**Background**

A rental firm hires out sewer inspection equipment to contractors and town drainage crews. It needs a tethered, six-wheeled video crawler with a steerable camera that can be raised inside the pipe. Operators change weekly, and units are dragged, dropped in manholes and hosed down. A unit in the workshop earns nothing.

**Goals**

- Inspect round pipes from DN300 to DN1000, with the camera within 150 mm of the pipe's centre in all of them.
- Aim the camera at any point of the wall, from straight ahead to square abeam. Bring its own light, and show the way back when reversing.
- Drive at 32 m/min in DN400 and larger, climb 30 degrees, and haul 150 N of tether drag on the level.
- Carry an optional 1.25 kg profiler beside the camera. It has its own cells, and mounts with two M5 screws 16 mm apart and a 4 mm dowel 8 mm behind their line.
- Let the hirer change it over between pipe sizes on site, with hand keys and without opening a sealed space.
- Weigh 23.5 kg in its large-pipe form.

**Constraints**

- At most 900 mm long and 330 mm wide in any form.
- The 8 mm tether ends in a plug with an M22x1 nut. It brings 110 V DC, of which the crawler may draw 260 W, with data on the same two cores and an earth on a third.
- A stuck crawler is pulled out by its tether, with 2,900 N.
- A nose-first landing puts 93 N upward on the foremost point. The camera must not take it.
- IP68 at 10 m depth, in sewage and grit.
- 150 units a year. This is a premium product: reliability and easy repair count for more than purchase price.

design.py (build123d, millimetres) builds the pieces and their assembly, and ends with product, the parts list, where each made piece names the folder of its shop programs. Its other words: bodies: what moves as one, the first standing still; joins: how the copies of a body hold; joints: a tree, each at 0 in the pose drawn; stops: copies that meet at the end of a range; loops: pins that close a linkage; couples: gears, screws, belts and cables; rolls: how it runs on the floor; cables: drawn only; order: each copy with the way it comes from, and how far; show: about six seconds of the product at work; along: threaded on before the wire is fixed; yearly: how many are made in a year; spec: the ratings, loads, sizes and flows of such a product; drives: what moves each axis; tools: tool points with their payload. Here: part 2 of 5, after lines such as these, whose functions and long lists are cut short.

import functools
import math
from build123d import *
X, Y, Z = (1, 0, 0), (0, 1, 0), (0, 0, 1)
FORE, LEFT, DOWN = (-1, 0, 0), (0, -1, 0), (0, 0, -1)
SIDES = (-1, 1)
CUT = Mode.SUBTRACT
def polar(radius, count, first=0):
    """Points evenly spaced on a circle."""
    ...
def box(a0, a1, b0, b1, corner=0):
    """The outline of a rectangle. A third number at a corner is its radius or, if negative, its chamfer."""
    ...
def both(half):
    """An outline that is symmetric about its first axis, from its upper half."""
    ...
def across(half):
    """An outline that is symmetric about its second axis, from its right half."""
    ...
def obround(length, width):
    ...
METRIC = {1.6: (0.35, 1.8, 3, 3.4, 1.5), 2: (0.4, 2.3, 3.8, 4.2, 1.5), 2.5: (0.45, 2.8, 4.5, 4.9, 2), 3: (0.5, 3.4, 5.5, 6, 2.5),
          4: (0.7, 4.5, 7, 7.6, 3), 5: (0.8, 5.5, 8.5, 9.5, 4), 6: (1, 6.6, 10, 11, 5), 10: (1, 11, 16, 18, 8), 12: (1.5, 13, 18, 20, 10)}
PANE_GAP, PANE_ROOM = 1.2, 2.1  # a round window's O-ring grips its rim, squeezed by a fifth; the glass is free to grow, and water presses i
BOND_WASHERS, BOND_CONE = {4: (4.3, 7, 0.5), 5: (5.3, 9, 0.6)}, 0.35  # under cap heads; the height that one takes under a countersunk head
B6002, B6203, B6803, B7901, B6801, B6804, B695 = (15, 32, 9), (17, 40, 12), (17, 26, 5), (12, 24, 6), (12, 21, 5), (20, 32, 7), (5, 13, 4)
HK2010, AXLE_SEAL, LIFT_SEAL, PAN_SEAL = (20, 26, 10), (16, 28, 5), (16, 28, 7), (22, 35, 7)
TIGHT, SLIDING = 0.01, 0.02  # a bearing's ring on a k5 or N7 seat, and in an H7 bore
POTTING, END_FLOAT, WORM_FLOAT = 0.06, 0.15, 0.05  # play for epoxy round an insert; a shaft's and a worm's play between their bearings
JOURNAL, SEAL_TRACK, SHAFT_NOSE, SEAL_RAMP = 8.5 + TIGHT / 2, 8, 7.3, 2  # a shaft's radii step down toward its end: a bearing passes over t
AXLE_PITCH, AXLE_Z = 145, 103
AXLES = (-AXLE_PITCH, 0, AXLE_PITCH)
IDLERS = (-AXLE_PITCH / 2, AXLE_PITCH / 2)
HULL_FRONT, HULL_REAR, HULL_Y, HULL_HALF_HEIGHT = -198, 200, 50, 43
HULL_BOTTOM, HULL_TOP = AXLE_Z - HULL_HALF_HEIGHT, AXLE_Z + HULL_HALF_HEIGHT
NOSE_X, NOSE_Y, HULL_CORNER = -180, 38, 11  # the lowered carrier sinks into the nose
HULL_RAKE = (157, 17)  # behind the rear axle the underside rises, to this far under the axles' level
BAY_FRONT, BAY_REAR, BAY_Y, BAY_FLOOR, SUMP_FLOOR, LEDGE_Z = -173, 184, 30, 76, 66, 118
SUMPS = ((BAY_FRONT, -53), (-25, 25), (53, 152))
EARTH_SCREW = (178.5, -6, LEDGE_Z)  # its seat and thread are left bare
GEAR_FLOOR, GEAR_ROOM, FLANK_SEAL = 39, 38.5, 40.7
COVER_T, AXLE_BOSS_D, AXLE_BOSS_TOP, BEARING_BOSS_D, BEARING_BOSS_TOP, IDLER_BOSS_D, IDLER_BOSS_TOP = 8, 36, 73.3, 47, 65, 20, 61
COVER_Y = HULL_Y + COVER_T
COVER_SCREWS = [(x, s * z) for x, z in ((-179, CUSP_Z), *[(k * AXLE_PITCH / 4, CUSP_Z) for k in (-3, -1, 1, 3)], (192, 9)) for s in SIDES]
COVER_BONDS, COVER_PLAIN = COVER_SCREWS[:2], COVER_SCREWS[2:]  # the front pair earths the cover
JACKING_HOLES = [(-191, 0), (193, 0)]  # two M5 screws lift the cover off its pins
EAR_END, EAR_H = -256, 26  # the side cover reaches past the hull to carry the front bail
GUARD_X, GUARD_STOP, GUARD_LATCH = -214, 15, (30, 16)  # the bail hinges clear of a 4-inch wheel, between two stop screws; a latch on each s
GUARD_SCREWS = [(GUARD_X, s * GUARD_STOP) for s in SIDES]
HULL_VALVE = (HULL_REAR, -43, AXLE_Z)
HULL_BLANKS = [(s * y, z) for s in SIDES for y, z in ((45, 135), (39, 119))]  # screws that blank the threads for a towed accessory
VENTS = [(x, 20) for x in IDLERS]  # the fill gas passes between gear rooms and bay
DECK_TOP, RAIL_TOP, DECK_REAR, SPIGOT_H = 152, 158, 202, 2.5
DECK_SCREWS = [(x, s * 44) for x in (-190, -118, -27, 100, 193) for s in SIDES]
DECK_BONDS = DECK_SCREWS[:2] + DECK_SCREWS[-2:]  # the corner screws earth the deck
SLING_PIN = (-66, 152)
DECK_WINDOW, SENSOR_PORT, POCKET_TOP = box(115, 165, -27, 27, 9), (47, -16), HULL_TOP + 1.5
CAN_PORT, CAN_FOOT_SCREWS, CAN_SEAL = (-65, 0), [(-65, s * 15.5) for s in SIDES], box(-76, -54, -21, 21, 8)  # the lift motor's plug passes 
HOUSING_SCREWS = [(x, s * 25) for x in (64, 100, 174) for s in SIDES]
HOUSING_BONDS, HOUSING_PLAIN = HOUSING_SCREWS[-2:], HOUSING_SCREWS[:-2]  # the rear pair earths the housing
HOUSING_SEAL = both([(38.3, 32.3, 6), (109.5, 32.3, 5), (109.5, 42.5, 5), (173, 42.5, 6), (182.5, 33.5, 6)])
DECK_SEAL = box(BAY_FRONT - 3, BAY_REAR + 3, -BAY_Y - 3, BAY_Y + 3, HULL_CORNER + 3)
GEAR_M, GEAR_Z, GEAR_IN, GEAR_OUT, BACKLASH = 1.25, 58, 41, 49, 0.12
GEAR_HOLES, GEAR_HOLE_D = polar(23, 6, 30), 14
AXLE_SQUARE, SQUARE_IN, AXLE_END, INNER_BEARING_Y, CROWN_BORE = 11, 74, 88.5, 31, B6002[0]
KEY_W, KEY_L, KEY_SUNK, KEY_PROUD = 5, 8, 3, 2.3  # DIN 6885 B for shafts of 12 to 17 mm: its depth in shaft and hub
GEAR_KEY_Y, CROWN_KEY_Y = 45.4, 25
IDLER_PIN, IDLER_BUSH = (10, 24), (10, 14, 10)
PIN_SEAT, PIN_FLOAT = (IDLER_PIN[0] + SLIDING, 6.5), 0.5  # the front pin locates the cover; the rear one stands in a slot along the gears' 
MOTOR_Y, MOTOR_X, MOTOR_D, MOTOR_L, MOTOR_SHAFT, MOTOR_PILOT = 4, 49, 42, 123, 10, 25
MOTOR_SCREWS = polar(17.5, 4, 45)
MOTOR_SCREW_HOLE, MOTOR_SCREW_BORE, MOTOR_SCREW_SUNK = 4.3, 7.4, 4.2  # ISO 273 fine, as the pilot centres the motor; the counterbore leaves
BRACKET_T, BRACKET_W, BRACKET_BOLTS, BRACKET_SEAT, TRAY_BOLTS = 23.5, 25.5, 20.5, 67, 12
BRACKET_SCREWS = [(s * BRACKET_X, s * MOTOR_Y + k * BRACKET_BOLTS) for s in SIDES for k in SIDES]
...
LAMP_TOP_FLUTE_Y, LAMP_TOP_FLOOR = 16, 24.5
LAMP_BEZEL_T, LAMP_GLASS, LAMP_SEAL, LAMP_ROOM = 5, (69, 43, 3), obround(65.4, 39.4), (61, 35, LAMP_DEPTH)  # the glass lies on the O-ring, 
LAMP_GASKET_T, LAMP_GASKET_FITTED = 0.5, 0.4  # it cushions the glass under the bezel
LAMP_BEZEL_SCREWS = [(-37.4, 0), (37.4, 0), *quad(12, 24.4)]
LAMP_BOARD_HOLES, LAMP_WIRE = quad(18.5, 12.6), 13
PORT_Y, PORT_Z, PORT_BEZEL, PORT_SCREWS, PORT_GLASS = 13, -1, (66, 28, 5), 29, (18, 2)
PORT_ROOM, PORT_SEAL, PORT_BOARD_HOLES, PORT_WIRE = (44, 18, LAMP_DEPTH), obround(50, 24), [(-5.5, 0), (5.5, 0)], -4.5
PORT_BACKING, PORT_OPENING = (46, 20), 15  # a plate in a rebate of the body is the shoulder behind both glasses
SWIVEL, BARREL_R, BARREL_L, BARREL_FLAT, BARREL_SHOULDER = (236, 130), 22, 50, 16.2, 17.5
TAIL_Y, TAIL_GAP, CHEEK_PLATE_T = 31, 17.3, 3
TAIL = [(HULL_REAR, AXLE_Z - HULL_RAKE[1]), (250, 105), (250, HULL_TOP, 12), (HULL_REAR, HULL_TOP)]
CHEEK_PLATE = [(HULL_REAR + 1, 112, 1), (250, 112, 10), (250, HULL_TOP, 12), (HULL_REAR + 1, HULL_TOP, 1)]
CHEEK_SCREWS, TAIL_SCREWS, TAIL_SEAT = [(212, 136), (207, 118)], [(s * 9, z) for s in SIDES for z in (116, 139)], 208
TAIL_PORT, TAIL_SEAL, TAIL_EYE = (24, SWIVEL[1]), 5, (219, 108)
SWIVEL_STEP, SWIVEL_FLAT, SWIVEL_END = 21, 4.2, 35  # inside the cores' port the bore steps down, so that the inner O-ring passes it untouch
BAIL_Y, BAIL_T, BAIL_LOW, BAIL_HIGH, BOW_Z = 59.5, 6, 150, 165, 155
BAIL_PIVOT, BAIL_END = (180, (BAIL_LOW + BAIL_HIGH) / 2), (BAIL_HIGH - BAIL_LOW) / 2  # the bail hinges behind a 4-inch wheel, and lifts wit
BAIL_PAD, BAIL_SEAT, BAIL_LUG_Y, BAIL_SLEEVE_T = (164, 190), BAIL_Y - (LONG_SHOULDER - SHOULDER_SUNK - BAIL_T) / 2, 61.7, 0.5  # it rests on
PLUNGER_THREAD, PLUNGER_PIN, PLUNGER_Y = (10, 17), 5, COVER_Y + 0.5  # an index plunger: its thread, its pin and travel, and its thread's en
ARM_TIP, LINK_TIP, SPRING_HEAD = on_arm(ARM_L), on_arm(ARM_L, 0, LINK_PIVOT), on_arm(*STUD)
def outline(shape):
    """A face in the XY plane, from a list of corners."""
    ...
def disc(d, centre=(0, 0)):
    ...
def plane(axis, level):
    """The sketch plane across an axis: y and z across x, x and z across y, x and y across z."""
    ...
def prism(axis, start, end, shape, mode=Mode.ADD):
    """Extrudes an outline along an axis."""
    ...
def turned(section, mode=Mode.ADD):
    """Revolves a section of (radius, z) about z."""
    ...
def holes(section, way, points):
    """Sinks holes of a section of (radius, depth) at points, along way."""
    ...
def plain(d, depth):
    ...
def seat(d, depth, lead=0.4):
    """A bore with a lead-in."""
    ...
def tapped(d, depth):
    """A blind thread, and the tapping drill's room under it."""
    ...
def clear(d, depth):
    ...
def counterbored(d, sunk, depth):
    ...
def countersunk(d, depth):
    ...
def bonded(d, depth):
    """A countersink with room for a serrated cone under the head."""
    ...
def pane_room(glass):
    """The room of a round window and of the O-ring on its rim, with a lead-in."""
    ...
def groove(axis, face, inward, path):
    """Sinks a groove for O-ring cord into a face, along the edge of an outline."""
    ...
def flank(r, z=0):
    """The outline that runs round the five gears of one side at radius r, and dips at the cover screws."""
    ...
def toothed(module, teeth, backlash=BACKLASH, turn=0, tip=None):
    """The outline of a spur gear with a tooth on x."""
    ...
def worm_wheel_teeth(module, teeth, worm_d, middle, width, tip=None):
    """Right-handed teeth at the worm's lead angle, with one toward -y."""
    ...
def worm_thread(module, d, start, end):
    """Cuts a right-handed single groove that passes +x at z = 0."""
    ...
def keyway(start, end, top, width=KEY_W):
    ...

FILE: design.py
def keyseat(middle, d):
    """The end mill's round ends lie beyond the key, which bears over all its length."""
    prism(X, d / 2 - KEY_SUNK, d, box(-KEY_W / 2, KEY_W / 2, middle - (KEY_L + KEY_W) / 2, middle + (KEY_L + KEY_W) / 2, KEY_W / 2), CUT)


def square(size, turn=0):
    return polar(size / math.sqrt(2), 4, 45 + turn)


def square_end(start, end, turn=0, play=0.04):
    """Mills the end of a shaft to the drive square."""
    prism(Z, start, end, Face(disc(3 * AXLE_SQUARE).outer_wire(), [outline(square(AXLE_SQUARE - play, turn)).outer_wire()]), CUT)


def line_bore(d, half, centre, lead=0.4):
    """One bore across a piece, through both of its walls, with a lead-in at each end."""
    holes(seat(d, 2 * half, lead), LEFT, sideways([centre], half))
    holes(seat(d, 2 * half, lead)[:2], Y, sideways([centre], -half))


def pivot_seat(point, s, face, thread):
    """The seat of a shoulder screw in a face on side s, and the thread under it."""
    holes(plain(PIN_D + 0.1, SHOULDER_SUNK), out(-s), sideways([point], s * face))
    holes(thread, out(-s), sideways([point], s * (face - SHOULDER_SUNK)))


def level(points, z):
    return [(x, y, z) for x, y in points]


def upright(points, x):
    return [(x, y, z) for y, z in points]


def sideways(points, y, z0=0):
    return [(x, y, z0 + z) for x, z in points]


def out(side):
    return (0, side, 0)


# Hull and wheel drives

def hull_plan(rear, half):
    return both([(NOSE_X, NOSE_Y, HULL_CORNER), (HULL_FRONT, NOSE_Y, 1.5), (HULL_FRONT, half), (rear, half)])


def make_hull():
    with BuildPart() as hull:
        prism(Z, HULL_BOTTOM, HULL_TOP, hull_plan(HULL_REAR, HULL_Y))
        prism(Y, -HULL_Y, HULL_Y, [(HULL_RAKE[0], HULL_BOTTOM), (HULL_REAR, HULL_BOTTOM), (HULL_REAR, AXLE_Z - HULL_RAKE[1])], CUT)
        for floor, rear in ((LEDGE_Z, BAY_REAR), (BAY_FLOOR, -BAY_FRONT)):
            prism(Z, floor, HULL_TOP, box(BAY_FRONT, rear, -BAY_Y, BAY_Y, HULL_CORNER), CUT)
        for front, rear in SUMPS:
            prism(Z, SUMP_FLOOR, BAY_FLOOR, box(front, rear, -BAY_Y, BAY_Y, HULL_CORNER), CUT)
        groove(Z, HULL_TOP, -1, DECK_SEAL)
        for s in SIDES:
            prism(Y, s * GEAR_FLOOR, s * HULL_Y, flank(GEAR_ROOM, AXLE_Z), CUT)
            groove(Y, s * HULL_Y, -s, flank(FLANK_SEAL, AXLE_Z))
            sunk = GEAR_FLOOR - INNER_BEARING_Y
            holes([*seat(B6002[1] + SLIDING, sunk), (12, sunk), (12, GEAR_FLOOR - BAY_Y)], out(-s), [(x, s * GEAR_FLOOR, AXLE_Z) for x in AXLES])
            holes(seat(IDLER_PIN[0], 7), out(-s), [(x, s * GEAR_FLOOR, AXLE_Z) for x in IDLERS])
            holes(plain(4, GEAR_FLOOR - BAY_Y), out(-s), sideways(VENTS, s * GEAR_FLOOR, AXLE_Z))
            holes(tapped(4, 9.2), out(-s), sideways(COVER_SCREWS, s * HULL_Y, AXLE_Z))
        holes(tapped(4, 7.2), DOWN, level(DECK_SCREWS, HULL_TOP))
        sunk = BRACKET_SEAT - HULL_BOTTOM
        holes([*seat(12, sunk), (PIN_D / 2, sunk), (PIN_D / 2, BAY_FLOOR - HULL_BOTTOM)], Z, level(BRACKET_SCREWS, HULL_BOTTOM))
        holes(tapped(4, 7), DOWN, [EARTH_SCREW])
        holes(tapped(3, 6), FORE, upright(HULL_BLANKS, HULL_REAR))
        holes(tapped(5, 9.4), FORE, upright(TAIL_SCREWS, HULL_REAR))
        holes(plain(5, HULL_REAR - BAY_REAR + 5), FORE, upright([TAIL_PORT], HULL_REAR))
        holes(plain(6, 17), FORE, [HULL_VALVE])
    return hull.part


def make_side_cover():
    with BuildPart() as cover:
        prism(Z, HULL_Y, COVER_Y, both([(EAR_END, EAR_H, 9), (HULL_FRONT, EAR_H, 10.2), (HULL_FRONT, HULL_HALF_HEIGHT, -3), (HULL_RAKE[0], HULL_HALF_HEIGHT), (HULL_REAR, HULL_RAKE[1])]))
        for x in AXLES:
            prism(Z, COVER_Y, BEARING_BOSS_TOP, disc(BEARING_BOSS_D, (x, 0)))
            prism(Z, BEARING_BOSS_TOP, AXLE_BOSS_TOP, disc(AXLE_BOSS_D, (x, 0)))
        for x in IDLERS:
            prism(Z, COVER_Y, IDLER_BOSS_TOP, disc(IDLER_BOSS_D, (x, 0)))
        sunk = B6203[2] + END_FLOAT
        holes([*seat(B6203[1] + SLIDING, sunk), (13, sunk), (13, sunk + 1.5)], Z, [(x, 0, HULL_Y) for x in AXLES])
        holes(seat(AXLE_SEAL[1], 2 * AXLE_SEAL[2] + 0.3), DOWN, [(x, 0, AXLE_BOSS_TOP) for x in AXLES])
        holes(seat(*PIN_SEAT), Z, [(IDLERS[0], 0, HULL_Y)])
        prism(Z, HULL_Y, HULL_Y + PIN_SEAT[1], Pos(IDLERS[1], 0) * outline(obround(PIN_SEAT[0] + 2 * PIN_FLOAT, PIN_SEAT[0])), CUT)
        holes(seat(*PIN_SEAT)[:2], Z, [(IDLERS[1] + s * PIN_FLOAT, 0, HULL_Y) for s in SIDES])
        holes(countersunk(4, COVER_T), DOWN, level(COVER_PLAIN, COVER_Y))
        holes(bonded(4, COVER_T), DOWN, level(COVER_BONDS, COVER_Y))
        holes(plain(4, COVER_T), DOWN, level(GUARD_SCREWS, COVER_Y))
        holes(plain(5, COVER_T), DOWN, level([(GUARD_X, 0), *JACKING_HOLES], COVER_Y))
        holes(plain(PLUNGER_THREAD[0], COVER_T), DOWN, [(GUARD_X - GUARD_LATCH[0], s * GUARD_LATCH[1], COVER_Y) for s in SIDES])  # one cover serves either side
    return cover.part


def make_deck():
    with BuildPart() as deck:
        prism(Z, HULL_TOP, DECK_TOP, hull_plan(DECK_REAR, COVER_Y))
        prism(Z, HULL_TOP - SPIGOT_H, HULL_TOP, box(BAY_FRONT + 0.2, BAY_REAR - 0.2, 0.2 - BAY_Y, BAY_Y - 0.2, HULL_CORNER))
        prism(Z, HULL_TOP - SPIGOT_H, POCKET_TOP, DECK_POCKET, CUT)
        prism(Z, HULL_TOP - SPIGOT_H, POCKET_TOP, box(DRIVE_BOARD_REAR, CONVERTER_X, 1, 15), CUT)  # the way of the 24 V leads
        prism(Z, HULL_TOP - SPIGOT_H, CONVERTER_TOP + GAP_PAD_T, box(CONVERTER_X - 29.5, CONVERTER_X + 30, -19.5, 19.5, 3.2), CUT)
        for s in SIDES:
            prism(Z, DECK_TOP, RAIL_TOP, box(-150, 104, s * HULL_Y, s * COVER_Y))
            prism(Z, DECK_TOP, RAIL_TOP, [(SLING_PIN[0] - 14, s * HULL_Y), (SLING_PIN[0] - 7, s * HULL_Y, 3.5), (SLING_PIN[0] - 7, s * 42, 2), (SLING_PIN[0] + 7, s * 42, 2),
                                          (SLING_PIN[0] + 7, s * HULL_Y, 3.5), (SLING_PIN[0] + 14, s * HULL_Y), (SLING_PIN[0] + 14, s * 52), (SLING_PIN[0] - 14, s * 52)])
            prism(Z, HULL_TOP, BAIL_HIGH - 1, box(*BAIL_PAD, s * HULL_Y, s * BAIL_SEAT))
            prism(Z, HULL_TOP, BAIL_HIGH - 1, box(BAIL_PAD[0], BAIL_PIVOT[0] - BAIL_END, s * BAIL_SEAT, s * BAIL_LUG_Y))
            prism(Z, HULL_TOP, BAIL_LOW - BAIL_SLEEVE_T, box(BAIL_PAD[1], DECK_REAR, s * COVER_Y, s * (BAIL_Y + BAIL_T + BAIL_SLEEVE_T)))
            prism(Y, s * 16, s * (SPRING_Y - PIN_SHOULDER / 2), box(SPRING_FOOT[0] - 7, SPRING_FOOT[0] + 7, DECK_TOP, SPRING_FOOT[1] + 6))
            holes(plain(5, 14), out(-s), sideways([SPRING_FOOT], s * (SPRING_Y - PIN_SHOULDER / 2)))
            holes(tapped(5, 9.4), out(-s), sideways([SLING_PIN], s * COVER_Y))
            pivot_seat(BAIL_PIVOT, s, BAIL_SEAT, plain(5, BAIL_SEAT - SHOULDER_SUNK - HULL_Y))
        prism(Z, HULL_TOP - SPIGOT_H, DECK_TOP, DECK_WINDOW, CUT)
        for path in (HOUSING_SEAL, CAN_SEAL):
            groove(Z, DECK_TOP, -1, path)
        holes(plain(15, DECK_TOP - POCKET_TOP), Z, level([CAN_PORT], POCKET_TOP))
        holes(countersunk(4, DECK_TOP - POCKET_TOP), Z, level(CAN_FOOT_SCREWS, POCKET_TOP))
        holes(seat(9, DECK_TOP - HULL_TOP + SPIGOT_H, 0.8), Z, level([SENSOR_PORT], HULL_TOP - SPIGOT_H))
        holes(seat(9, 0.8, 0.8)[:2], DOWN, level([SENSOR_PORT], DECK_TOP))  # both edges are broken for the lead
        holes(tapped(3, 5.8), Z, level([BRAKE_SCREW], HULL_TOP - SPIGOT_H))
        holes(clear(4, DECK_TOP - HULL_TOP), Z, level(DECK_SCREWS, HULL_TOP))
        holes(plain(METRIC[4][3], BOND_WASHERS[4][2]), DOWN, level(DECK_BONDS, DECK_TOP))
        for places, sunk in ((HOUSING_PLAIN, SPIGOT_H), (HOUSING_BONDS, SPIGOT_H + BOND_WASHERS[4][2])):
            holes(counterbored(4, sunk, DECK_TOP - HULL_TOP + SPIGOT_H), Z, level(places, HULL_TOP - SPIGOT_H))
    return deck.part


def axle_section(inner):
    """Both bearings are pressed on from their own ends; the lips' track is hardened and ground."""
    small, collar, track = CROWN_BORE / 2 + TIGHT / 2, INNER_BEARING_Y + B6002[2], HULL_Y + B6203[2] + 0.5
    return [(0, inner), (small, inner, -0.5), (small, collar), (9.8, collar), (9.8, GEAR_IN), (JOURNAL, GEAR_IN), (JOURNAL, track, -0.3), (SEAL_TRACK, track), (SEAL_TRACK, SQUARE_IN - SEAL_RAMP),
            (SHAFT_NOSE, SQUARE_IN), (SHAFT_NOSE, AXLE_END, -0.6), (0, AXLE_END)]


AXLE, DRIVE_AXLE = axle_section(INNER_BEARING_Y), axle_section(17.5)


def axle(section, keys):
    with BuildPart() as shaft:
        turned(section)
        square_end(SQUARE_IN, AXLE_END)
        for y, d in keys:
            keyseat(y, d)
        holes(tapped(5, 14.5), DOWN, [(0, 0, AXLE_END)])
    return shaft.part


def make_axle():
    return axle(AXLE, [(GEAR_KEY_Y, B6203[0])])


def make_drive_axle():
    return axle(DRIVE_AXLE, [(GEAR_KEY_Y, B6203[0]), (CROWN_KEY_Y, CROWN_BORE)])


GEAR_TIP = GEAR_M * (GEAR_Z + 2) / 2
AXLE_GEAR = [(8.51, GEAR_IN), (GEAR_TIP, GEAR_IN), (GEAR_TIP, GEAR_OUT), (12, GEAR_OUT), (12, HULL_Y), (8.51, HULL_Y)]
IDLER_GEAR = [(7, GEAR_FLOOR + 0.8), (11, GEAR_FLOOR + 0.8), (11, GEAR_IN), (GEAR_TIP, GEAR_IN), (GEAR_TIP, GEAR_OUT), (7, GEAR_OUT, -0.4)]


def make_axle_gear():
    with BuildPart() as gear:
        turned(AXLE_GEAR)
        prism(Z, GEAR_FLOOR, HULL_Y, toothed(GEAR_M, GEAR_Z), Mode.INTERSECT)
        holes(plain(GEAR_HOLE_D, GEAR_OUT - GEAR_IN), Z, level(GEAR_HOLES, GEAR_IN))
        keyway(GEAR_IN, HULL_Y, B6203[0] / 2 + KEY_PROUD)
    return gear.part


def make_idler_gear():
    with BuildPart() as gear:
        turned(IDLER_GEAR)
        prism(Z, GEAR_FLOOR, HULL_Y, toothed(GEAR_M, GEAR_Z), Mode.INTERSECT)
        holes(plain(GEAR_HOLE_D, GEAR_OUT - GEAR_IN), Z, level(GEAR_HOLES, GEAR_IN))
    return gear.part


def make_motor_bracket():
    """Its origin is on the motor's axis, midway through the plate; the motor lies toward +x."""
    low, high = BAY_FLOOR - AXLE_Z, TRAY_Z - AXLE_Z
    with BuildPart() as bracket:
        prism(X, -BRACKET_T / 2, BRACKET_T / 2, box(-BRACKET_W, BRACKET_W, low, high))
        holes(seat(HK2010[1] - TIGHT, BRACKET_T - 2.7), X, [(-BRACKET_T / 2, 0, 0)])
        holes(seat(MOTOR_PILOT + 0.1, 2.7, 0.3), FORE, [(BRACKET_T / 2, 0, 0)])
        holes([*plain(MOTOR_SCREW_BORE, MOTOR_SCREW_SUNK), (MOTOR_SCREW_HOLE / 2, MOTOR_SCREW_SUNK), (MOTOR_SCREW_HOLE / 2, BRACKET_T)], X, upright(MOTOR_SCREWS, -BRACKET_T / 2))
        holes([*seat(PIN_D, 6.5, 0.3), (PIN_D / 2 - 0.1, 6.5), (PIN_D / 2 - 0.1, 7.1)], Z, [(0, s * BRACKET_BOLTS, low) for s in SIDES])
        holes(tapped(5, 17), Z, [(0, s * BRACKET_BOLTS, low) for s in SIDES])
        holes(tapped(3, 6), DOWN, [(0, s * TRAY_BOLTS, high) for s in SIDES])
    return bracket.part


def make_board_tray():
    with BuildPart() as tray:
        prism(Z, 0, TRAY_T, TRAY)
        for window in (TRAY_WINDOW, PIN_WINDOW):
            prism(Z, 0, TRAY_T, window, CUT)
        holes(clear(3, TRAY_T), Z, level(CONVERTER_POSTS, 0))
        holes(plain(3, TRAY_T), Z, level(BOARD_POSTS + MODULE_TAPS, 0))
        holes(countersunk(3, TRAY_T), DOWN, level(TRAY_SCREWS, TRAY_T))
    return tray.part


def bare_board(shape, screw, places, window=0, pegs=()):
    with BuildPart() as board:
        prism(Z, 0, BOARD_T, shape)
        holes(plain(screw + 0.2, BOARD_T), Z, level(places, 0))
        if window:
            holes(plain(window, BOARD_T), Z, [(0, 0, 0)])
        if pegs:
            holes(plain(3, BOARD_T), Z, level(pegs, 0))
    return board.part


DRIVE_BOARD_OUTLINE = box(*DRIVE_BOARD_ENDS, -DRIVE_BOARD_Y, DRIVE_BOARD_Y, 3)
HEAD_BOARD_OUTLINE, HEAD_BOARD_WINDOW = box(-18, 18, -20.5, 20.5, 5.5), 23
LAMP_BOARD_OUTLINE, PORT_BOARD_OUTLINE = obround(LAMP_ROOM[0] - 1, LAMP_ROOM[1] - 1), obround(PORT_ROOM[0] - 1, PORT_ROOM[1] - 1)


def make_drive_board():
    return bare_board(DRIVE_BOARD_OUTLINE, 3, DRIVE_BOARD_HOLES, pegs=[(end - s * 4.7, -s * MOTOR_PLUG_Y) for s, end in zip(SIDES, DRIVE_BOARD_ENDS)])  # the motor plugs' pegs


def make_converter_board():
    with BuildPart() as board:
        add(bare_board(CONVERTER_BOARD, 3, CONVERTER_HOLES))
        for x, y, d in CONVERTER_PINS:
            holes(plain(d + PIN_PLAY, BOARD_T), Z, [(x, y, 0)])
        for d, places in zip(LEAD_HOLES, (CONVERTER_IN, CONVERTER_OUT)):
            holes(plain(d, BOARD_T), Z, level(places, 0))
    return board.part


def make_line_board():
    return bare_board(LINE_BOARD, 3, LINE_BOARD_HOLES)


def make_camera_board():
    return bare_board(CAMERA_BOARD, 2.5, CAMERA_POSTS)


def make_head_lamp_board():
    return bare_board(HEAD_BOARD_OUTLINE, 2, HEAD_BOARD_HOLES, HEAD_BOARD_WINDOW)


def make_front_lamp_board():
    return bare_board(LAMP_BOARD_OUTLINE, 2, LAMP_BOARD_HOLES)


def make_rear_lamp_board():
    return bare_board(PORT_BOARD_OUTLINE, 2, PORT_BOARD_HOLES)


# Wheels

def make_long_hub():
    with BuildPart() as hub:
        turned(LONG_HUB)
        prism(Z, SQUARE_IN, HUB_FACE, square(AXLE_SQUARE), CUT)
        holes(tapped(5, 9.4), DOWN, level(HUB_BOLTS, 119))
    return hub.part


def make_short_hub():
    with BuildPart() as hub:
        turned(SHORT_HUB)
        prism(Z, SQUARE_IN, HUB_FACE, square(AXLE_SQUARE), CUT)
        holes(plain(3, 11), Z, level(SMALL_HUB_BOLTS, SQUARE_IN))
        holes(plain(4, 11), Z, level(SPARE_BOLTS, SQUARE_IN))
    return hub.part


def make_outer_rim():
    with BuildPart() as rim:
        turned(OUTER_RIM)
        holes(clear(5, 4), DOWN, level(HUB_BOLTS, RIM_FLOOR) + level(RIM_BOLTS, RIM_STEP))
    return rim.part


def make_inner_rim():
    with BuildPart() as rim:
        turned(INNER_RIM)
        holes(plain(5, 7), DOWN, level(RIM_BOLTS, RIM_JOINT))
    return rim.part


def make_small_rim():
    with BuildPart() as rim:
        turned(SMALL_RIM)
        holes(countersunk(3, SMALL_FACE - SMALL_JOINT), DOWN, level(SMALL_RIM_BOLTS, SMALL_FACE))
        holes(countersunk(3, 4), DOWN, level(SMALL_HUB_BOLTS, HUB_FACE))
        holes(clear(4, 4), DOWN, level(SPARE_BOLTS, HUB_FACE))
    return rim.part


def make_small_clamp_ring():
    with BuildPart() as ring:
        turned(SMALL_RING)
        holes(tapped(3, 6.5), DOWN, level(SMALL_RIM_BOLTS, SMALL_JOINT))
    return ring.part


def tread_cut(floor, widths):
    """One groove of a tyre: it widens toward the tread."""
    low, high = min(r for r, _ in floor), max(r for r, _ in floor)
    plan = [(low - 1, -widths[0]), (high + 1, -widths[1]), (high + 1, widths[1]), (low - 1, widths[0])]
    return Solid.extrude(plane(Y, -10) * outline(floor), (0, 20, 0)) & Solid.extrude(outline(plan), (0, 0, 2 * RIM_FACE))


def tyre(section, lugs, outer, inner):
    with BuildPart() as rubber:
        turned(section)
        for cut, start in ((tread_cut(*outer), 0.5), (tread_cut(*inner), 0)):
            add([Rot(0, 0, 360 * (k + start) / lugs) * cut for k in range(lugs)], mode=CUT)
    return rubber.part


def make_large_tyre():
    return tyre(TYRE_BED + TYRE_SKIN, LUGS, TYRE_GROOVE, TYRE_NOTCH)


def make_small_tyre():
    return tyre(SMALL_BED + SMALL_SKIN, SMALL_LUGS, SMALL_GROOVE, SMALL_NOTCH)


def ring(section):
    with BuildPart() as piece:
        turned(section)
    return piece.part


def make_hub_washer():
    return ring(HUB_WASHER)

# Lift drive

def make_rear_housing():
    with BuildPart() as housing:
        prism(Z, DECK_TOP, HOUSING_TOP, HOUSING_PLAN)
        chamfer([e for e in housing.edges().group_by(Axis.Z)[-1] if e.center().X > HOUSING_WIDE + 1], HOUSING_CHAMFER)
        prism(Y, -NOSE_HALF, NOSE_HALF, HOUSING_NOSE)
        prism(Y, -34, 34, HOUSING_SKIRT)
        prism(X, HOUSING_REAR, DECK_REAR, SKIRT_NOTCH, CUT)
        prism(Z, HOUSING_TOP - 0.4, HOUSING_TOP, LABEL_RECESS, CUT)
        prism(Z, DECK_TOP, WHEEL_CEILING, WHEEL_ROOM, CUT)
        for half, top in WHEEL_VAULT:
            prism(Z, WHEEL_CEILING, top, box(PIVOT[0] - half, PIVOT[0] + half, -10, 10, 6.2), CUT)
        prism(Z, DECK_TOP, REAR_CEILING, REAR_ROOM, CUT)
        line_bore(CAP_BORE, NOSE_HALF, PIVOT)
        for s in SIDES:
            holes(tapped(2.5, 6.5), out(-s), sideways([(PIVOT[0] + x, PIVOT[1] + z) for x, z in CAP_SCREWS], s * NOSE_HALF))
        holes(seat(FLANGE_D, PIVOT[0] - WHEEL_WALL - HOUSING_FRONT, 0.5), X, [(HOUSING_FRONT, 0, WORM_Z)])
        holes([*seat(B7901[1] + SLIDING, B7901[2]), (10, B7901[2]), (10, REAR_ROOM[0][0] - PIVOT[0] - WHEEL_WALL)], X, [(PIVOT[0] + WHEEL_WALL, 0, WORM_Z)])
        holes(tapped(4, 7.2), X, upright(CAN_SCREWS, HOUSING_FRONT))
        holes(tapped(4, 9.2), Z, level(HOUSING_SCREWS, DECK_TOP))
        holes(plain(14, HOUSING_TOP - REAR_CEILING), DOWN, [(CAP_X, 0, HOUSING_TOP)])
        holes(tapped(3, 6), DOWN, [(CAP_X + x, y, HOUSING_TOP) for x, y in CABLE_CAP_SCREWS])
        floor = HOUSING_REAR - REAR_BEZEL_T
        prism(X, floor, HOUSING_REAR, box(-REAR_BEZEL[0] - 0.1, REAR_BEZEL[0] + 0.1, REAR_EYE_Z - REAR_BEZEL[1] - 0.1, REAR_EYE_Z + REAR_BEZEL[1] + 0.1, 4), CUT)
        groove(X, floor, -1, disc(2 * REAR_SEAL, (0, REAR_EYE_Z)))
        holes([*plain(19, 2), (8.05, 2), (8.05, 17)], FORE, [(floor, 0, REAR_EYE_Z)])
        holes(tapped(2.5, 6.5), FORE, [(floor, y, REAR_EYE_Z + z) for y, z in REAR_BEZEL_SCREWS])
    return housing.part


def flange_ears(play=0):
    """The worm flange's outline, with an ear toward each end of y."""
    big, small = FLANGE_D / 2 + 0.4 + play, 5 + play
    slope = math.asin((big - small) / FLANGE_REACH)
    return [(big / math.cos(slope), 0, big), (0, big / math.sin(slope), small), (-big / math.cos(slope), 0, big), (0, -big / math.sin(slope), small)]


def make_lift_motor_cover():
    with BuildPart() as can:
        prism(X, CAN_FRONT, CAN_FLANGE, across([(CAN_Y, DECK_TOP), (CAN_Y, CAN_TOP, -8)]))
        prism(X, CAN_FLANGE, HOUSING_FRONT, across([(NOSE_HALF, DECK_TOP), (NOSE_HALF, 208, -3)]))
        prism(Y, -BOSS_Y, BOSS_Y, disc(PIVOT_BOSS_D, LINK_PIVOT))
        floor = FLANGE_X + FLANGE_EARS[0]
        prism(X, floor, HOUSING_FRONT, [(y, WORM_Z + z, r) for z, y, r in flange_ears(0.1)], CUT)
        holes([*seat(FLANGE_D, FLANGE_EARS[0] + 0.5), (13.5, FLANGE_EARS[0] + 0.5), (13.5, floor - CAN_FRONT - 3)], FORE, [(floor, 0, WORM_Z)])
        holes(plain(15, 8), Z, level([CAN_PORT], DECK_TOP))
        holes(tapped(4, 8.6), Z, level(CAN_FOOT_SCREWS, DECK_TOP))
        holes(clear(4, HOUSING_FRONT - CAN_FLANGE), FORE, upright(CAN_SCREWS, HOUSING_FRONT))
        for s in SIDES:
            pivot_seat(LINK_PIVOT, s, BOSS_Y, tapped(5, 11))
    return can.part


def make_worm_flange():
    with BuildPart() as flange:
        turned(WORM_FLANGE)
        prism(Z, 0, FLANGE_L, flange_ears(), Mode.INTERSECT)
        holes(clear(2.5, 4), Z, level(LIFT_MOTOR_SCREWS, 0))
    return flange.part


def make_lift_worm():
    with BuildPart() as worm:
        turned(LIFT_WORM)
        worm_thread(WORM_M, WORM_D, -WORM_THREAD, WORM_THREAD)
        holes(plain(4, WORM_NECK - 1.75), X, [(-WORM_NECK, 0, WORM_SET)])
    return worm.part


def make_lift_shaft():
    """The stop pin stands along x."""
    with BuildPart() as shaft:
        turned(LIFT_SHAFT)
        sunk = WHEEL_SEAT + STOP_PIN[1] - STOP_REACH
        holes([*plain(STOP_PIN[0] + STOP_PLAY, sunk), (STOP_VENT / 2, sunk), (STOP_VENT / 2, 2 * WHEEL_SEAT)], FORE, [(WHEEL_SEAT, 0, STOP_Y)])
        for s in SIDES:
            square_end(s * ARM_Y, s * SHAFT_END, (ARM_LOWEST + ARM_HIGHEST) / 2, ARM_PLAY)
            holes(tapped(6, 15), (0, 0, -s), [(0, 0, s * SHAFT_END)])
    return shaft.part


def make_lift_spacer():
    return ring(LIFT_SPACER)


def make_lift_cap():
    with BuildPart() as cap:
        turned(LIFT_CAP)
        holes(counterbored(2.5, 2.7, CAP_OUT - NOSE_HALF), DOWN, level(CAP_SCREWS, CAP_OUT))
    return cap.part


def make_cable_cap():
    with BuildPart() as cap:
        prism(Y, -CABLE_CAP_Y, CABLE_CAP_Y, CABLE_CAP)
        holes(plain(14, 20), Z, [(0, 0, 0)])
        groove(Z, 0, 1, disc(2 * CAP_SEAL))
        holes(plain(12, 17), X, [(CABLE_CAP[0][0], 0, CAP_GLAND_Z)])
        holes(counterbored(3, CAP_H - CABLE_CAP_SEAT, CAP_H), DOWN, level(CABLE_CAP_SCREWS, CAP_H))
    return cap.part


def make_rear_camera_bezel():
    with BuildPart() as bezel:
        prism(Z, 0, REAR_BEZEL_T, box(-REAR_BEZEL[1], REAR_BEZEL[1], -REAR_BEZEL[0], REAR_BEZEL[0], 4))
        holes([(10.5, 0), (8, 2.5), (8, REAR_BEZEL_T)], DOWN, [(0, 0, REAR_BEZEL_T)])
        holes(pane_room(PORT_GLASS), Z, [(0, 0, 0)])  # the camera's flange is the shoulder behind the glass
        holes(counterbored(2.5, 2.6, REAR_BEZEL_T), DOWN, [(z, y, REAR_BEZEL_T) for y, z in REAR_BEZEL_SCREWS])
    return bezel.part


# Lift linkage: x runs from the lower pivot along the arm, y out from the centre plane

def make_left_arm():
    with BuildPart() as arm:
        prism(Y, ARM_Y, ARM_FACE, ARM)
        prism(Y, ARM_OUT, ARM_FACE, box(*ARM_PADS, -30, 30), CUT)
        prism(Y, ARM_Y, ARM_FACE, square(AXLE_SQUARE), CUT)
        prism(Y, ARM_Y, ARM_FACE, [(-20, -ARM_SLIT[1] / 2), (ARM_SLIT[0], -ARM_SLIT[1] / 2, ARM_SLIT[1] / 2), (ARM_SLIT[0], ARM_SLIT[1] / 2, ARM_SLIT[1] / 2), (-20, ARM_SLIT[1] / 2)], CUT)
        holes(plain(20, ARM_RECESS), LEFT, [(0, ARM_FACE, 0)])
        holes(countersunk(3, ARM_T), LEFT, sideways([STUD, *PLATE_SCREWS], ARM_OUT))
        holes(seat(PIN_D, STUD_SEAT, 0.3), Y, sideways([STUD], ARM_Y))
        holes([*seat(8, 3.3), (2.75, 3.3), (2.75, ARM_FACE - ARM_Y)], Y, [(ARM_L, ARM_Y, 0)])
        holes([*counterbored(3, 14 - ARM_CLAMP_SEAT, 14), (1.5, 14), (1.5, 28)], DOWN, [(ARM_CLAMP, ARM_CLAMP_Y, 14)])
    return arm.part


def make_right_arm():
    with BuildPart() as arm:
        add(make_left_arm())
        mirror(about=Plane.XZ, mode=Mode.REPLACE)
    return arm.part


def make_cross_plate():
    start, end, under, top = PLATE
    with BuildPart() as plate:
        prism(Z, under, top, box(start, end, -ARM_Y, ARM_Y))
        prism(Z, under, top - 4, box(start, end, -32, 32), CUT)  # the cable's way
        for s in SIDES:
            holes(tapped(3, 9), out(-s), sideways(PLATE_SCREWS, s * ARM_Y))
    return plate.part


LINK = box(-LINK_W / 2, ARM_L + LINK_W / 2, -LINK_W / 2, LINK_W / 2, LINK_W / 2)
LINK_WINDOW = box(*LINK_SLOT[:2], -LINK_SLOT[2] / 2, LINK_SLOT[2] / 2, LINK_SLOT[2] / 2)


def make_link():
    with BuildPart() as link:
        prism(Z, 0, LINK_T, LINK)
        prism(Z, 0, LINK_T, LINK_WINDOW, CUT)
        holes(plain(LINK_BUSH[1], LINK_T), Z, [(0, 0, 0), (ARM_L, 0, 0)])
    return link.part


def make_top_rod():
    with BuildPart() as rod:
        turned(TOP_ROD)
        for s in SIDES:
            holes(tapped(5, 11), (0, 0, -s), [(0, 0, s * (ARM_Y + 3))])
    return rod.part


def make_rod_spacer():
    return ring(ROD_SPACER)


def make_spring_pin():
    with BuildPart() as pin:
        turned(SPRING_PIN)
        holes(tapped(3, 8), DOWN, [(0, 0, ARM_Y + STUD_SEAT)])
    return pin.part


def make_spring_spacer():
    return ring(SPRING_SPACER)


def make_arm_washer():
    return ring(ARM_WASHER)


# Carrier and lamp module

def make_carrier():
    rod, link = [(x - CARRIER_X, z - CAMERA_Z) for x, z in (ARM_TIP, LINK_TIP)]
    with BuildPart() as carrier:
        prism(X, 0, CARRIER_LOW, across([(CARRIER_Y, CARRIER_BOTTOM, 22), (CARRIER_Y, CARRIER_STEP, -2.5)]))
        prism(Y, -CARRIER_Y, CARRIER_Y, [(CARRIER_LOW - 18, CARRIER_BOTTOM), (CARRIER_LOW, CARRIER_BOTTOM), (CARRIER_LOW, -14)], CUT)
        for s in SIDES:
            prism(Z, CARRIER_BOTTOM, CARRIER_STEP, [(0, s * 26), (14, s * CARRIER_Y), (0, s * CARRIER_Y)], CUT)
            prism(Z, CARRIER_BOTTOM, CARRIER_STEP, [(CARRIER_LOW - 3, s * CARRIER_Y), (CARRIER_LOW, s * CARRIER_Y), (CARRIER_LOW, s * (CARRIER_Y - 3))], CUT)
        prism(Z, CARRIER_STEP, CARRIER_SHELF, box(0, CARRIER_HIGH, -CARRIER_Y, CARRIER_Y))
        for s in SIDES:
            prism(Y, s * CARRIER_WAIST, s * CARRIER_Y, box(CARRIER_RIB, 2 * CARRIER_HIGH, CARRIER_STEP, CARRIER_SHELF, 3.2), CUT)
            prism(Y, s * CARRIER_WAIST, s * CARRIER_Y, box(CARRIER_RIB, CARRIER_RIB + 2 * RIB_RELIEF, CARRIER_STEP - RIB_RELIEF, CARRIER_STEP + 3 * RIB_RELIEF, RIB_RELIEF), CUT)
        prism(Z, CARRIER_SHELF, CARRIER_TOP, box(0, CARRIER_HIGH, -LUG_OUT, LUG_OUT))
        prism(Y, -BOSS_Y, BOSS_Y, disc(PIVOT_BOSS_D, link))
        for s in SIDES:
            prism(Y, s * LUG_IN, s * LUG_OUT, [(CARRIER_HIGH, CARRIER_SHELF), (rod[0], CARRIER_SHELF), (rod[0] + LUG_R, rod[1] - LUG_R + 0.5, 6), (rod[0] + LUG_R, rod[1] + LUG_R, LUG_R),
                                               (rod[0] - LUG_R, rod[1] + LUG_R, LUG_R), (rod[0] - LUG_R, CARRIER_TOP, 3.5), (CARRIER_HIGH, CARRIER_TOP)])
            holes(seat(ROD_BUSH[1], LUG_OUT - LUG_IN), out(-s), sideways([rod], s * LUG_OUT))
            pivot_seat(link, s, BOSS_Y, tapped(5, 11))
        holes(seat(24, 30, 0.6), X, [(0, 0, 0)])
        holes(tapped(3, 6.5), X, upright(SOCKET_SCREWS, 0))
        holes(plain(12, CARRIER_TOP), DOWN, [(RISER_X, 0, CARRIER_TOP)])
        holes(plain(12, CARRIER_HIGH - RISER_X), FORE, [(CARRIER_HIGH, 0, CARRIER_GLAND_Z)])
        groove(Z, CARRIER_TOP, -1, disc(2 * RISER_SEAL, (RISER_X, 0)))
        holes(tapped(5, 9.4), DOWN, [(LAMP_SCREW_X - CARRIER_X, s * LAMP_SCREW_Y, CARRIER_TOP) for s in SIDES])
        holes(tapped(5, 9), Z, [(TOOL_X, s * TOOL_SCREW_Y, CARRIER_BOTTOM) for s in SIDES])
        holes(seat(4, 6, 0.3), Z, [(TOOL_DOWEL_X, 0, CARRIER_BOTTOM)])
    return carrier.part


def make_lamp_body():
    top, side = LAMP_H / 2, LAMP_W / 2
    with BuildPart() as lamp:
        prism(X, 0, LAMP_L, obround(LAMP_W, LAMP_H))
        prism(Y, -side, side, [(30, top), (LAMP_L, top), (LAMP_L, 15)], CUT)
        prism(Y, -side, side, [(43, -top), (LAMP_L, -top), (LAMP_L, -19)], CUT)
        for s in SIDES:
            prism(Z, -top, top, [(26, s * side), (LAMP_L, s * side), (LAMP_L, s * 34.5)], CUT)
            for z, floor in LAMP_FLUTES:
                prism(Y, s * floor, s * side, box(*LAMP_FLUTE, z - LAMP_FLUTE_W / 2, z + LAMP_FLUTE_W / 2, 2.2), CUT)
            prism(Z, LAMP_TOP_FLOOR, top, box(*LAMP_FLUTE, s * LAMP_TOP_FLUTE_Y - LAMP_FLUTE_W / 2, s * LAMP_TOP_FLUTE_Y + LAMP_FLUTE_W / 2, 3.2), CUT)
        prism(Z, LAMP_TOP_FLOOR, top, box(LAMP_FLUTE[0], 46, -7, 7, 3.5), CUT)
        prism(X, 0, LAMP_ROOM[2], obround(*LAMP_ROOM[:2]), CUT)
        holes(plain(8, 22), X, [(LAMP_ROOM[2], 0, -LAMP_WIRE)])  # the cores' way; the rest of the floor takes the LEDs' heat
        groove(X, 0, 1, LAMP_SEAL)
        holes(tapped(2.5, 6), X, upright(LAMP_BEZEL_SCREWS, 0))
        holes(tapped(2, 4.2), X, upright(LAMP_BOARD_HOLES, LAMP_ROOM[2]))
        prism(X, LAMP_L - PORT_ROOM[2], LAMP_L, Pos(0, PORT_Z) * outline(obround(*PORT_ROOM[:2])), CUT)
        prism(X, LAMP_L - PANE_PLATE_T, LAMP_L, Pos(0, PORT_Z) * outline(obround(*[size + 0.3 for size in PORT_BACKING])), CUT)
        groove(X, LAMP_L, -1, Pos(0, PORT_Z) * outline(PORT_SEAL))
        holes(plain(6, LAMP_L - 31), FORE, [(LAMP_L, 0, PORT_Z + PORT_WIRE)])
        holes(tapped(2.5, 6.5), FORE, [(LAMP_L, s * PORT_SCREWS, PORT_Z) for s in SIDES])
        holes(tapped(2, 4.2), FORE, [(LAMP_L - PORT_ROOM[2], y, PORT_Z + z) for y, z in PORT_BOARD_HOLES])
        holes(plain(10, top), Z, [(CARRIER_X + RISER_X - LAMP_X, 0, -top)])
        holes(counterbored(5, top - LAMP_SEAT, LAMP_H), DOWN, [(LAMP_SCREW_X - LAMP_X, s * LAMP_SCREW_Y, top) for s in SIDES])
    return lamp.part


def make_front_lamp_gasket():
    with BuildPart() as gasket:
        prism(Z, 0, LAMP_GASKET_T, obround(*LAMP_GLASS[:2]))
        prism(Z, 0, LAMP_GASKET_T, obround(*LAMP_ROOM[:2]), CUT)
    return gasket.part


def make_front_lamp_bezel():
    with BuildPart() as bezel:
        prism(Z, 0, LAMP_BEZEL_T, obround(LAMP_W - 2, LAMP_H - 2))
        prism(Z, 0, LAMP_GLASS[2] + LAMP_GASKET_FITTED, obround(LAMP_GLASS[0] + 0.4, LAMP_GLASS[1] + 0.4), CUT)
        prism(Z, 0, LAMP_BEZEL_T, obround(*LAMP_ROOM[:2]), CUT)
        holes(clear(2.5, LAMP_BEZEL_T), Z, level(LAMP_BEZEL_SCREWS, 0))
    return bezel.part


def make_rear_lamp_bezel():
    length, width, thick = PORT_BEZEL
    with BuildPart() as bezel:
        prism(Z, 0, thick, box(-length / 2, length / 2, -width / 2, width / 2, 11))
        holes([(10.5, 0), (8, 2.5), (8, thick)], DOWN, [(s * PORT_Y, 0, thick) for s in SIDES])
        holes(pane_room(PORT_GLASS), Z, [(s * PORT_Y, 0, 0) for s in SIDES])
        holes(counterbored(2.5, 2.6, thick), DOWN, [(s * PORT_SCREWS, 0, thick) for s in SIDES])
    return bezel.part


def make_rear_lamp_backing_plate():
    with BuildPart() as plate:
        prism(Z, 0, PANE_PLATE_T, obround(*PORT_BACKING))
        holes(plain(PORT_OPENING, PANE_PLATE_T), Z, [(s * PORT_Y, 0, 0) for s in SIDES])
    return plate.part


# Camera

def make_camera_socket():
    with BuildPart() as socket:
        turned(CAMERA_SOCKET)
        holes(counterbored(3, 4, 15), DOWN, level(SOCKET_SCREWS, 15))
        holes(seat(3.1, DOWEL_L - 4.5, 0.5), DOWN, level([SOCKET_DOWEL], 15))
    return socket.part


def make_camera_collar():
    with BuildPart() as collar:
        turned(COLLAR)
        for centre in COLLAR_FLUTES:
            prism(Z, 0, COLLAR_FLUTE_L, disc(COLLAR_FLUTE_D, centre), CUT)
    return collar.part


def make_pan_spindle():
    with BuildPart() as spindle:
        turned(SPINDLE)
        holes(plain(3, 5), Z, level([SOCKET_DOWEL], 15))
    return spindle.part


PAN_TIP = PAN_M * (PAN_GEAR_Z + 2) / 2
PAN_GEAR = [(10.02, PAN_CLIPS[0] + CLIP_T), (11.8, PAN_CLIPS[0] + CLIP_T), (11.8, PAN_TEETH[0]), (PAN_TIP, PAN_TEETH[0]), (PAN_TIP, PAN_TEETH[1]), (10.02, PAN_TEETH[1])]
PAN_PINION = box(N20_FLAT, PAN_M * (PAN_PINION_Z + 2) / 2, *PAN_TEETH)
TILT_TIP = TILT_M * (TILT_WHEEL_Z + 2) / 2
TILT_WHEEL = [(5.01, TILT_HUB), (7.5, TILT_HUB), (7.5, TILT_Y - TILT_FACE / 2), (TILT_TIP, TILT_Y - TILT_FACE / 2), (TILT_TIP, TILT_Y + TILT_FACE / 2), (5.01, TILT_Y + TILT_FACE / 2)]


def make_pan_gear():
    with BuildPart() as gear:
        turned(PAN_GEAR)
        prism(Z, PAN_CLIPS[0], PAN_TEETH[1], toothed(PAN_M, PAN_GEAR_Z, PAN_BACKLASH), Mode.INTERSECT)
    return gear.part


def make_pan_pinion():
    with BuildPart() as pinion:
        prism(Z, *PAN_TEETH, toothed(PAN_M, PAN_PINION_Z, PAN_BACKLASH))
        prism(Z, *PAN_TEETH, (disc(N20_BORE) - outline(box(-2, 2, -2, -N20_FLAT - 0.01))).face(), CUT)  # the motor's shaft, with its flat
    return pinion.part


PAN_PLATE = box(PAN_MOTOR_Y - 5, 31.5, -19, 19, 3)


def make_pan_motor_plate():
    with BuildPart() as plate:
        prism(Z, 0, PAN_PLATE_T, PAN_PLATE)
        holes(plain(4.2, PAN_PLATE_T), Z, [(PAN_MOTOR_Y, 0, 0)])
        holes(clear(1.6, PAN_PLATE_T), Z, [(PAN_MOTOR_Y, z, 0) for z in N20_SCREWS])
        holes(clear(2.5, PAN_PLATE_T), Z, level(PAN_POSTS, 0))
    return plate.part


def make_camera_back():
    """Its origin is on the pan axis, on the face that meets the fork."""
    with BuildPart() as back:
        turned(CAMERA_BACK)
        prism(Z, 0, BACK_L, CAMERA_SECTION, Mode.INTERSECT)
        holes(counterbored(3, BACK_SEAT, BACK_T), DOWN, level(BACK_SCREWS, BACK_T))
        holes(tapped(2.5, 5.4), Z, level(PAN_POSTS + CAMERA_POSTS, 0))
    return back.part


def make_camera_fork():
    with BuildPart() as fork:
        prism(Z, -CAMERA_H, CAMERA_H, both([(FORK_ROOT, CHEEK_Y, 6.5), (FORK_FRONT, CHEEK_Y, 1.5), (FORK_FRONT, FORK_Y), (FORK_REAR, FORK_Y)]))
        prism(X, ROOT_FLOOR, FORK_REAR, ROOT_ROOM, CUT)
        groove(X, FORK_REAR, -1, ROOT_SEAL)
        holes(tapped(3, 6), FORE, upright(BACK_SCREWS, FORK_REAR))
        for s in SIDES:
            prism(Y, s * CHEEK_FLOOR, s * FORK_Y, CHEEK_ROOM, CUT)
            groove(Y, s * FORK_Y, -s, CHEEK_SEAL)
            relief = B6801[2] + 0.3
            holes([*seat(B6801[1] - TIGHT, B6801[2], 0.3), (8.5, B6801[2]), (8.5, relief), (6.55, relief), (6.05, relief + 0.5 / math.tan(math.radians(30))), (6.05, CHEEK_FLOOR - CHEEK_Y)],
                  out(-s), [(0, s * CHEEK_FLOOR, 0)])  # the O-ring goes in over a 30 degree cone
            prism(Y, -CHEEK_FLOOR, TILT_BLOCK - TILT_Y, box(*sorted((s * (TILT_BEARING_X - 0.05), s * (TILT_MOTOR_X + 0.05))), CHEEK_ROOM[0][1], TILT_WORM_Z + TILT_BLOCK + 0.1, 2.1), CUT)
            holes(plain(14, 5), out(-s), sideways([CHEEK_WIRE], s * CHEEK_FLOOR))
            holes(tapped(2.5, 6.8), out(-s), sideways(CAMERA_COVER_SCREWS, s * FORK_Y))
        holes(tapped(2.5, 5.7), Y, sideways(TILT_BRACKET_SCREWS, -CHEEK_FLOOR))
        holes(plain(6, 12), DOWN, [(VALVE_X, 0, CAMERA_H)])
        holes(tapped(3, 6), DOWN, [(x, 0, CAMERA_H) for x in CLEAT_SCREWS])
    return fork.part


def make_camera_cover():
    with BuildPart() as cover:
        prism(X, FORK_FRONT, FORK_REAR, across([(CAMERA_H, FORK_Y), (CAMERA_H + FORK_Y - CAMERA_Y, CAMERA_Y)]))
        prism(Y, -CAMERA_H, CAMERA_H, [(FORK_FRONT, CAMERA_Y - 4), (FORK_FRONT + 4, CAMERA_Y), (FORK_FRONT, CAMERA_Y)], CUT)
        prism(Z, FORK_Y, COVER_ROOM, CHEEK_ROOM, CUT)
        holes(counterbored(2.5, CAMERA_Y - CAMERA_COVER_SEAT, CAMERA_Y - FORK_Y), DOWN, level(CAMERA_COVER_SCREWS, CAMERA_Y))
    return cover.part


def make_lanyard_cleat():
    with BuildPart() as cleat:
        prism(Y, -4, 4, CLEAT)
        holes(clear(3, 5), Z, [(x, 0, 0) for x in CLEAT_SCREWS])
    return cleat.part


def make_camera_head():
    with BuildPart() as head:
        prism(Y, -HEAD_Y, HEAD_Y, HEAD)
        for x in HEAD_FINS:
            prism(Z, HEAD_H - HEAD_FIN[1], HEAD_H, box(x - HEAD_FIN[0] / 2, x + HEAD_FIN[0] / 2, -HEAD_Y, HEAD_Y), CUT)
        line_bore(10, HEAD_Y, (0, 0), 0.3)
        prism(X, HEAD_FRONT, HEAD_FLOOR, HEAD_ROOM, CUT)
        groove(X, HEAD_FRONT, 1, HEAD_SEAL)
        holes(tapped(2.5, 6.3), X, upright(BEZEL_SCREWS, HEAD_FRONT))
        holes([*plain(7, HEAD_H - ZOOM_SEAT), (1.4, HEAD_H - ZOOM_SEAT), (1.4, 17)], Z, [(x, 0, -HEAD_H) for x in ZOOM_SCREWS])
    return head.part


def make_head_bezel():
    with BuildPart() as bezel:
        prism(Z, 0, BEZEL_T, box(-HEAD_Y, HEAD_Y, -BEZEL_HALF, BEZEL_HALF))
        for pane, shoulder, places in ((LENS_GLASS, LENS_SHOULDER, [(0, 0)]), (LED_GLASS, LED_SHOULDER, HEAD_LEDS)):
            holes([*pane_room(pane), (shoulder / 2, PANE_ROOM), (shoulder / 2, BEZEL_T)], DOWN, level(places, BEZEL_T))
        holes(clear(2.5, BEZEL_T), DOWN, level(BEZEL_SCREWS, BEZEL_T))
        holes(tapped(2, 3), Z, level(HEAD_BOARD_HOLES, 0))
    return bezel.part


def make_window_plate():
    with BuildPart() as plate:
        prism(Z, 0, PANE_PLATE_T, box(-HEAD_Y, HEAD_Y, -BEZEL_HALF, BEZEL_HALF, 3))
        holes(plain(LENS_OPENING, PANE_PLATE_T), Z, [(0, 0, 0)])
        holes(plain(LED_OPENING, PANE_PLATE_T), Z, level(HEAD_LEDS, 0))
        holes(clear(2.5, PANE_PLATE_T), Z, level(BEZEL_SCREWS, 0))
    return plate.part

def make_drive_trunnion():
    with BuildPart() as trunnion:
        turned(DRIVE_TRUNNION)
        holes(tapped(4, 8.5), DOWN, [(0, 0, CLUTCH_END)])
    return trunnion.part


def make_cable_trunnion():
    return ring(CABLE_TRUNNION)


def make_tilt_wheel():
    with BuildPart() as wheel:
        turned([*TILT_WHEEL[:3], (TILT_WHEEL[0][0], TILT_WHEEL[2][1])])
        worm_wheel_teeth(TILT_M, TILT_WHEEL_Z, TILT_WORM_D, TILT_Y, TILT_FACE)
        holes(plain(2 * TILT_WHEEL[0][0], CAMERA_Y), Z, [(0, 0, 0)])
    return wheel.part


def make_tilt_worm():
    with BuildPart() as worm:
        turned(TILT_WORM)
        worm_thread(TILT_M, TILT_WORM_D, -TILT_THREAD, TILT_THREAD)
        prism(Z, TILT_SLOT, TILT_MOTOR_X, box(-N20_BORE / 2 - 0.01, N20_FLAT + 0.02, -5, 5), CUT)
    return worm.part


def tilt_block(s):
    """A block for one of the tilt worm's bearings. It stands in a pocket of the cheek, which takes the thrust."""
    ends, way = sorted((s * TILT_BEARING_X, s * TILT_MOTOR_X)), (s, 0, 0)
    prism(Z, CHEEK_FLOOR, CHEEK_FLOOR + TILT_FOOT_T, box(*ends, TILT_WORM_Z, TILT_FOOT, 2.2))
    prism(Z, TILT_Y - TILT_BLOCK, TILT_Y + TILT_BLOCK, box(*ends, TILT_WORM_Z - TILT_BLOCK - 0.4, TILT_WORM_Z + TILT_BLOCK, 2.2))
    holes([*seat(B695[1] + SLIDING, B695[2], 0.2), (5, B695[2]), (5, TILT_MOTOR_X - TILT_BEARING_X - TILT_LEAF)], way, [(s * TILT_BEARING_X, TILT_WORM_Z, TILT_Y)])
    holes(clear(2.5, TILT_FOOT_T), DOWN, level([p for p in TILT_BRACKET_SCREWS if p[0] * s > 0], CHEEK_FLOOR + TILT_FOOT_T))


def make_tilt_bracket():
    with BuildPart() as bracket:
        tilt_block(1)
        holes(plain(4.2, TILT_LEAF), X, [(TILT_MOTOR_X - TILT_LEAF, TILT_WORM_Z, TILT_Y)])
        sunk = TILT_MOTOR_X - TILT_LEAF - TILT_BEARING_X - B695[2]
        holes(counterbored(1.6, sunk, sunk + TILT_LEAF), X, [(TILT_BEARING_X + B695[2], TILT_WORM_Z + z, TILT_Y) for z in N20_SCREWS])
    return bracket.part


def make_tilt_bearing_block():
    with BuildPart() as block:
        tilt_block(-1)
    return block.part


# Tail, swivel and bails

def make_tail_fork():
    with BuildPart() as tail:
        prism(Y, -TAIL_Y, TAIL_Y, TAIL)
        prism(Z, SWIVEL[1] - BARREL_R - 0.1, HULL_TOP, box(SWIVEL[0] - BARREL_R - 0.1, 270, -TAIL_GAP, TAIL_GAP, 5.5), CUT)
        holes(counterbored(5, 215 - TAIL_SEAT + BOND_WASHERS[5][2], 15), FORE, upright(TAIL_SCREWS, 215))
        holes(plain(13, 2 * TAIL_Y), LEFT, sideways([SWIVEL], TAIL_Y))
        for s in SIDES:
            holes([*seat(14, TAIL_Y - SWIVEL_STEP, 0.5), (6.5, TAIL_Y - SWIVEL_STEP + 0.5)], out(-s), sideways([SWIVEL], s * TAIL_Y))
            holes(tapped(3, 6), out(-s), sideways(CHEEK_SCREWS, s * TAIL_Y))
        groove(X, HULL_REAR, 1, disc(2 * TAIL_SEAL, TAIL_PORT))
        holes(plain(5, SWIVEL[0] - HULL_REAR), X, upright([TAIL_PORT], HULL_REAR))
        holes(plain(6.5, 2 * TAIL_Y), Y, sideways([TAIL_EYE], -TAIL_Y))
    return tail.part


def make_cheek_plate():
    with BuildPart() as plate:
        prism(Z, 0, CHEEK_PLATE_T, CHEEK_PLATE)
        prism(Z, 0, CHEEK_PLATE_T, (disc(10.3, SWIVEL) - outline(box(SWIVEL[0] + SWIVEL_FLAT + 0.15, 270, 100, 160))).face(), CUT)  # its flat keeps the pin from turning
        holes(clear(3, CHEEK_PLATE_T), Z, level(CHEEK_SCREWS, 0))
    return plate.part
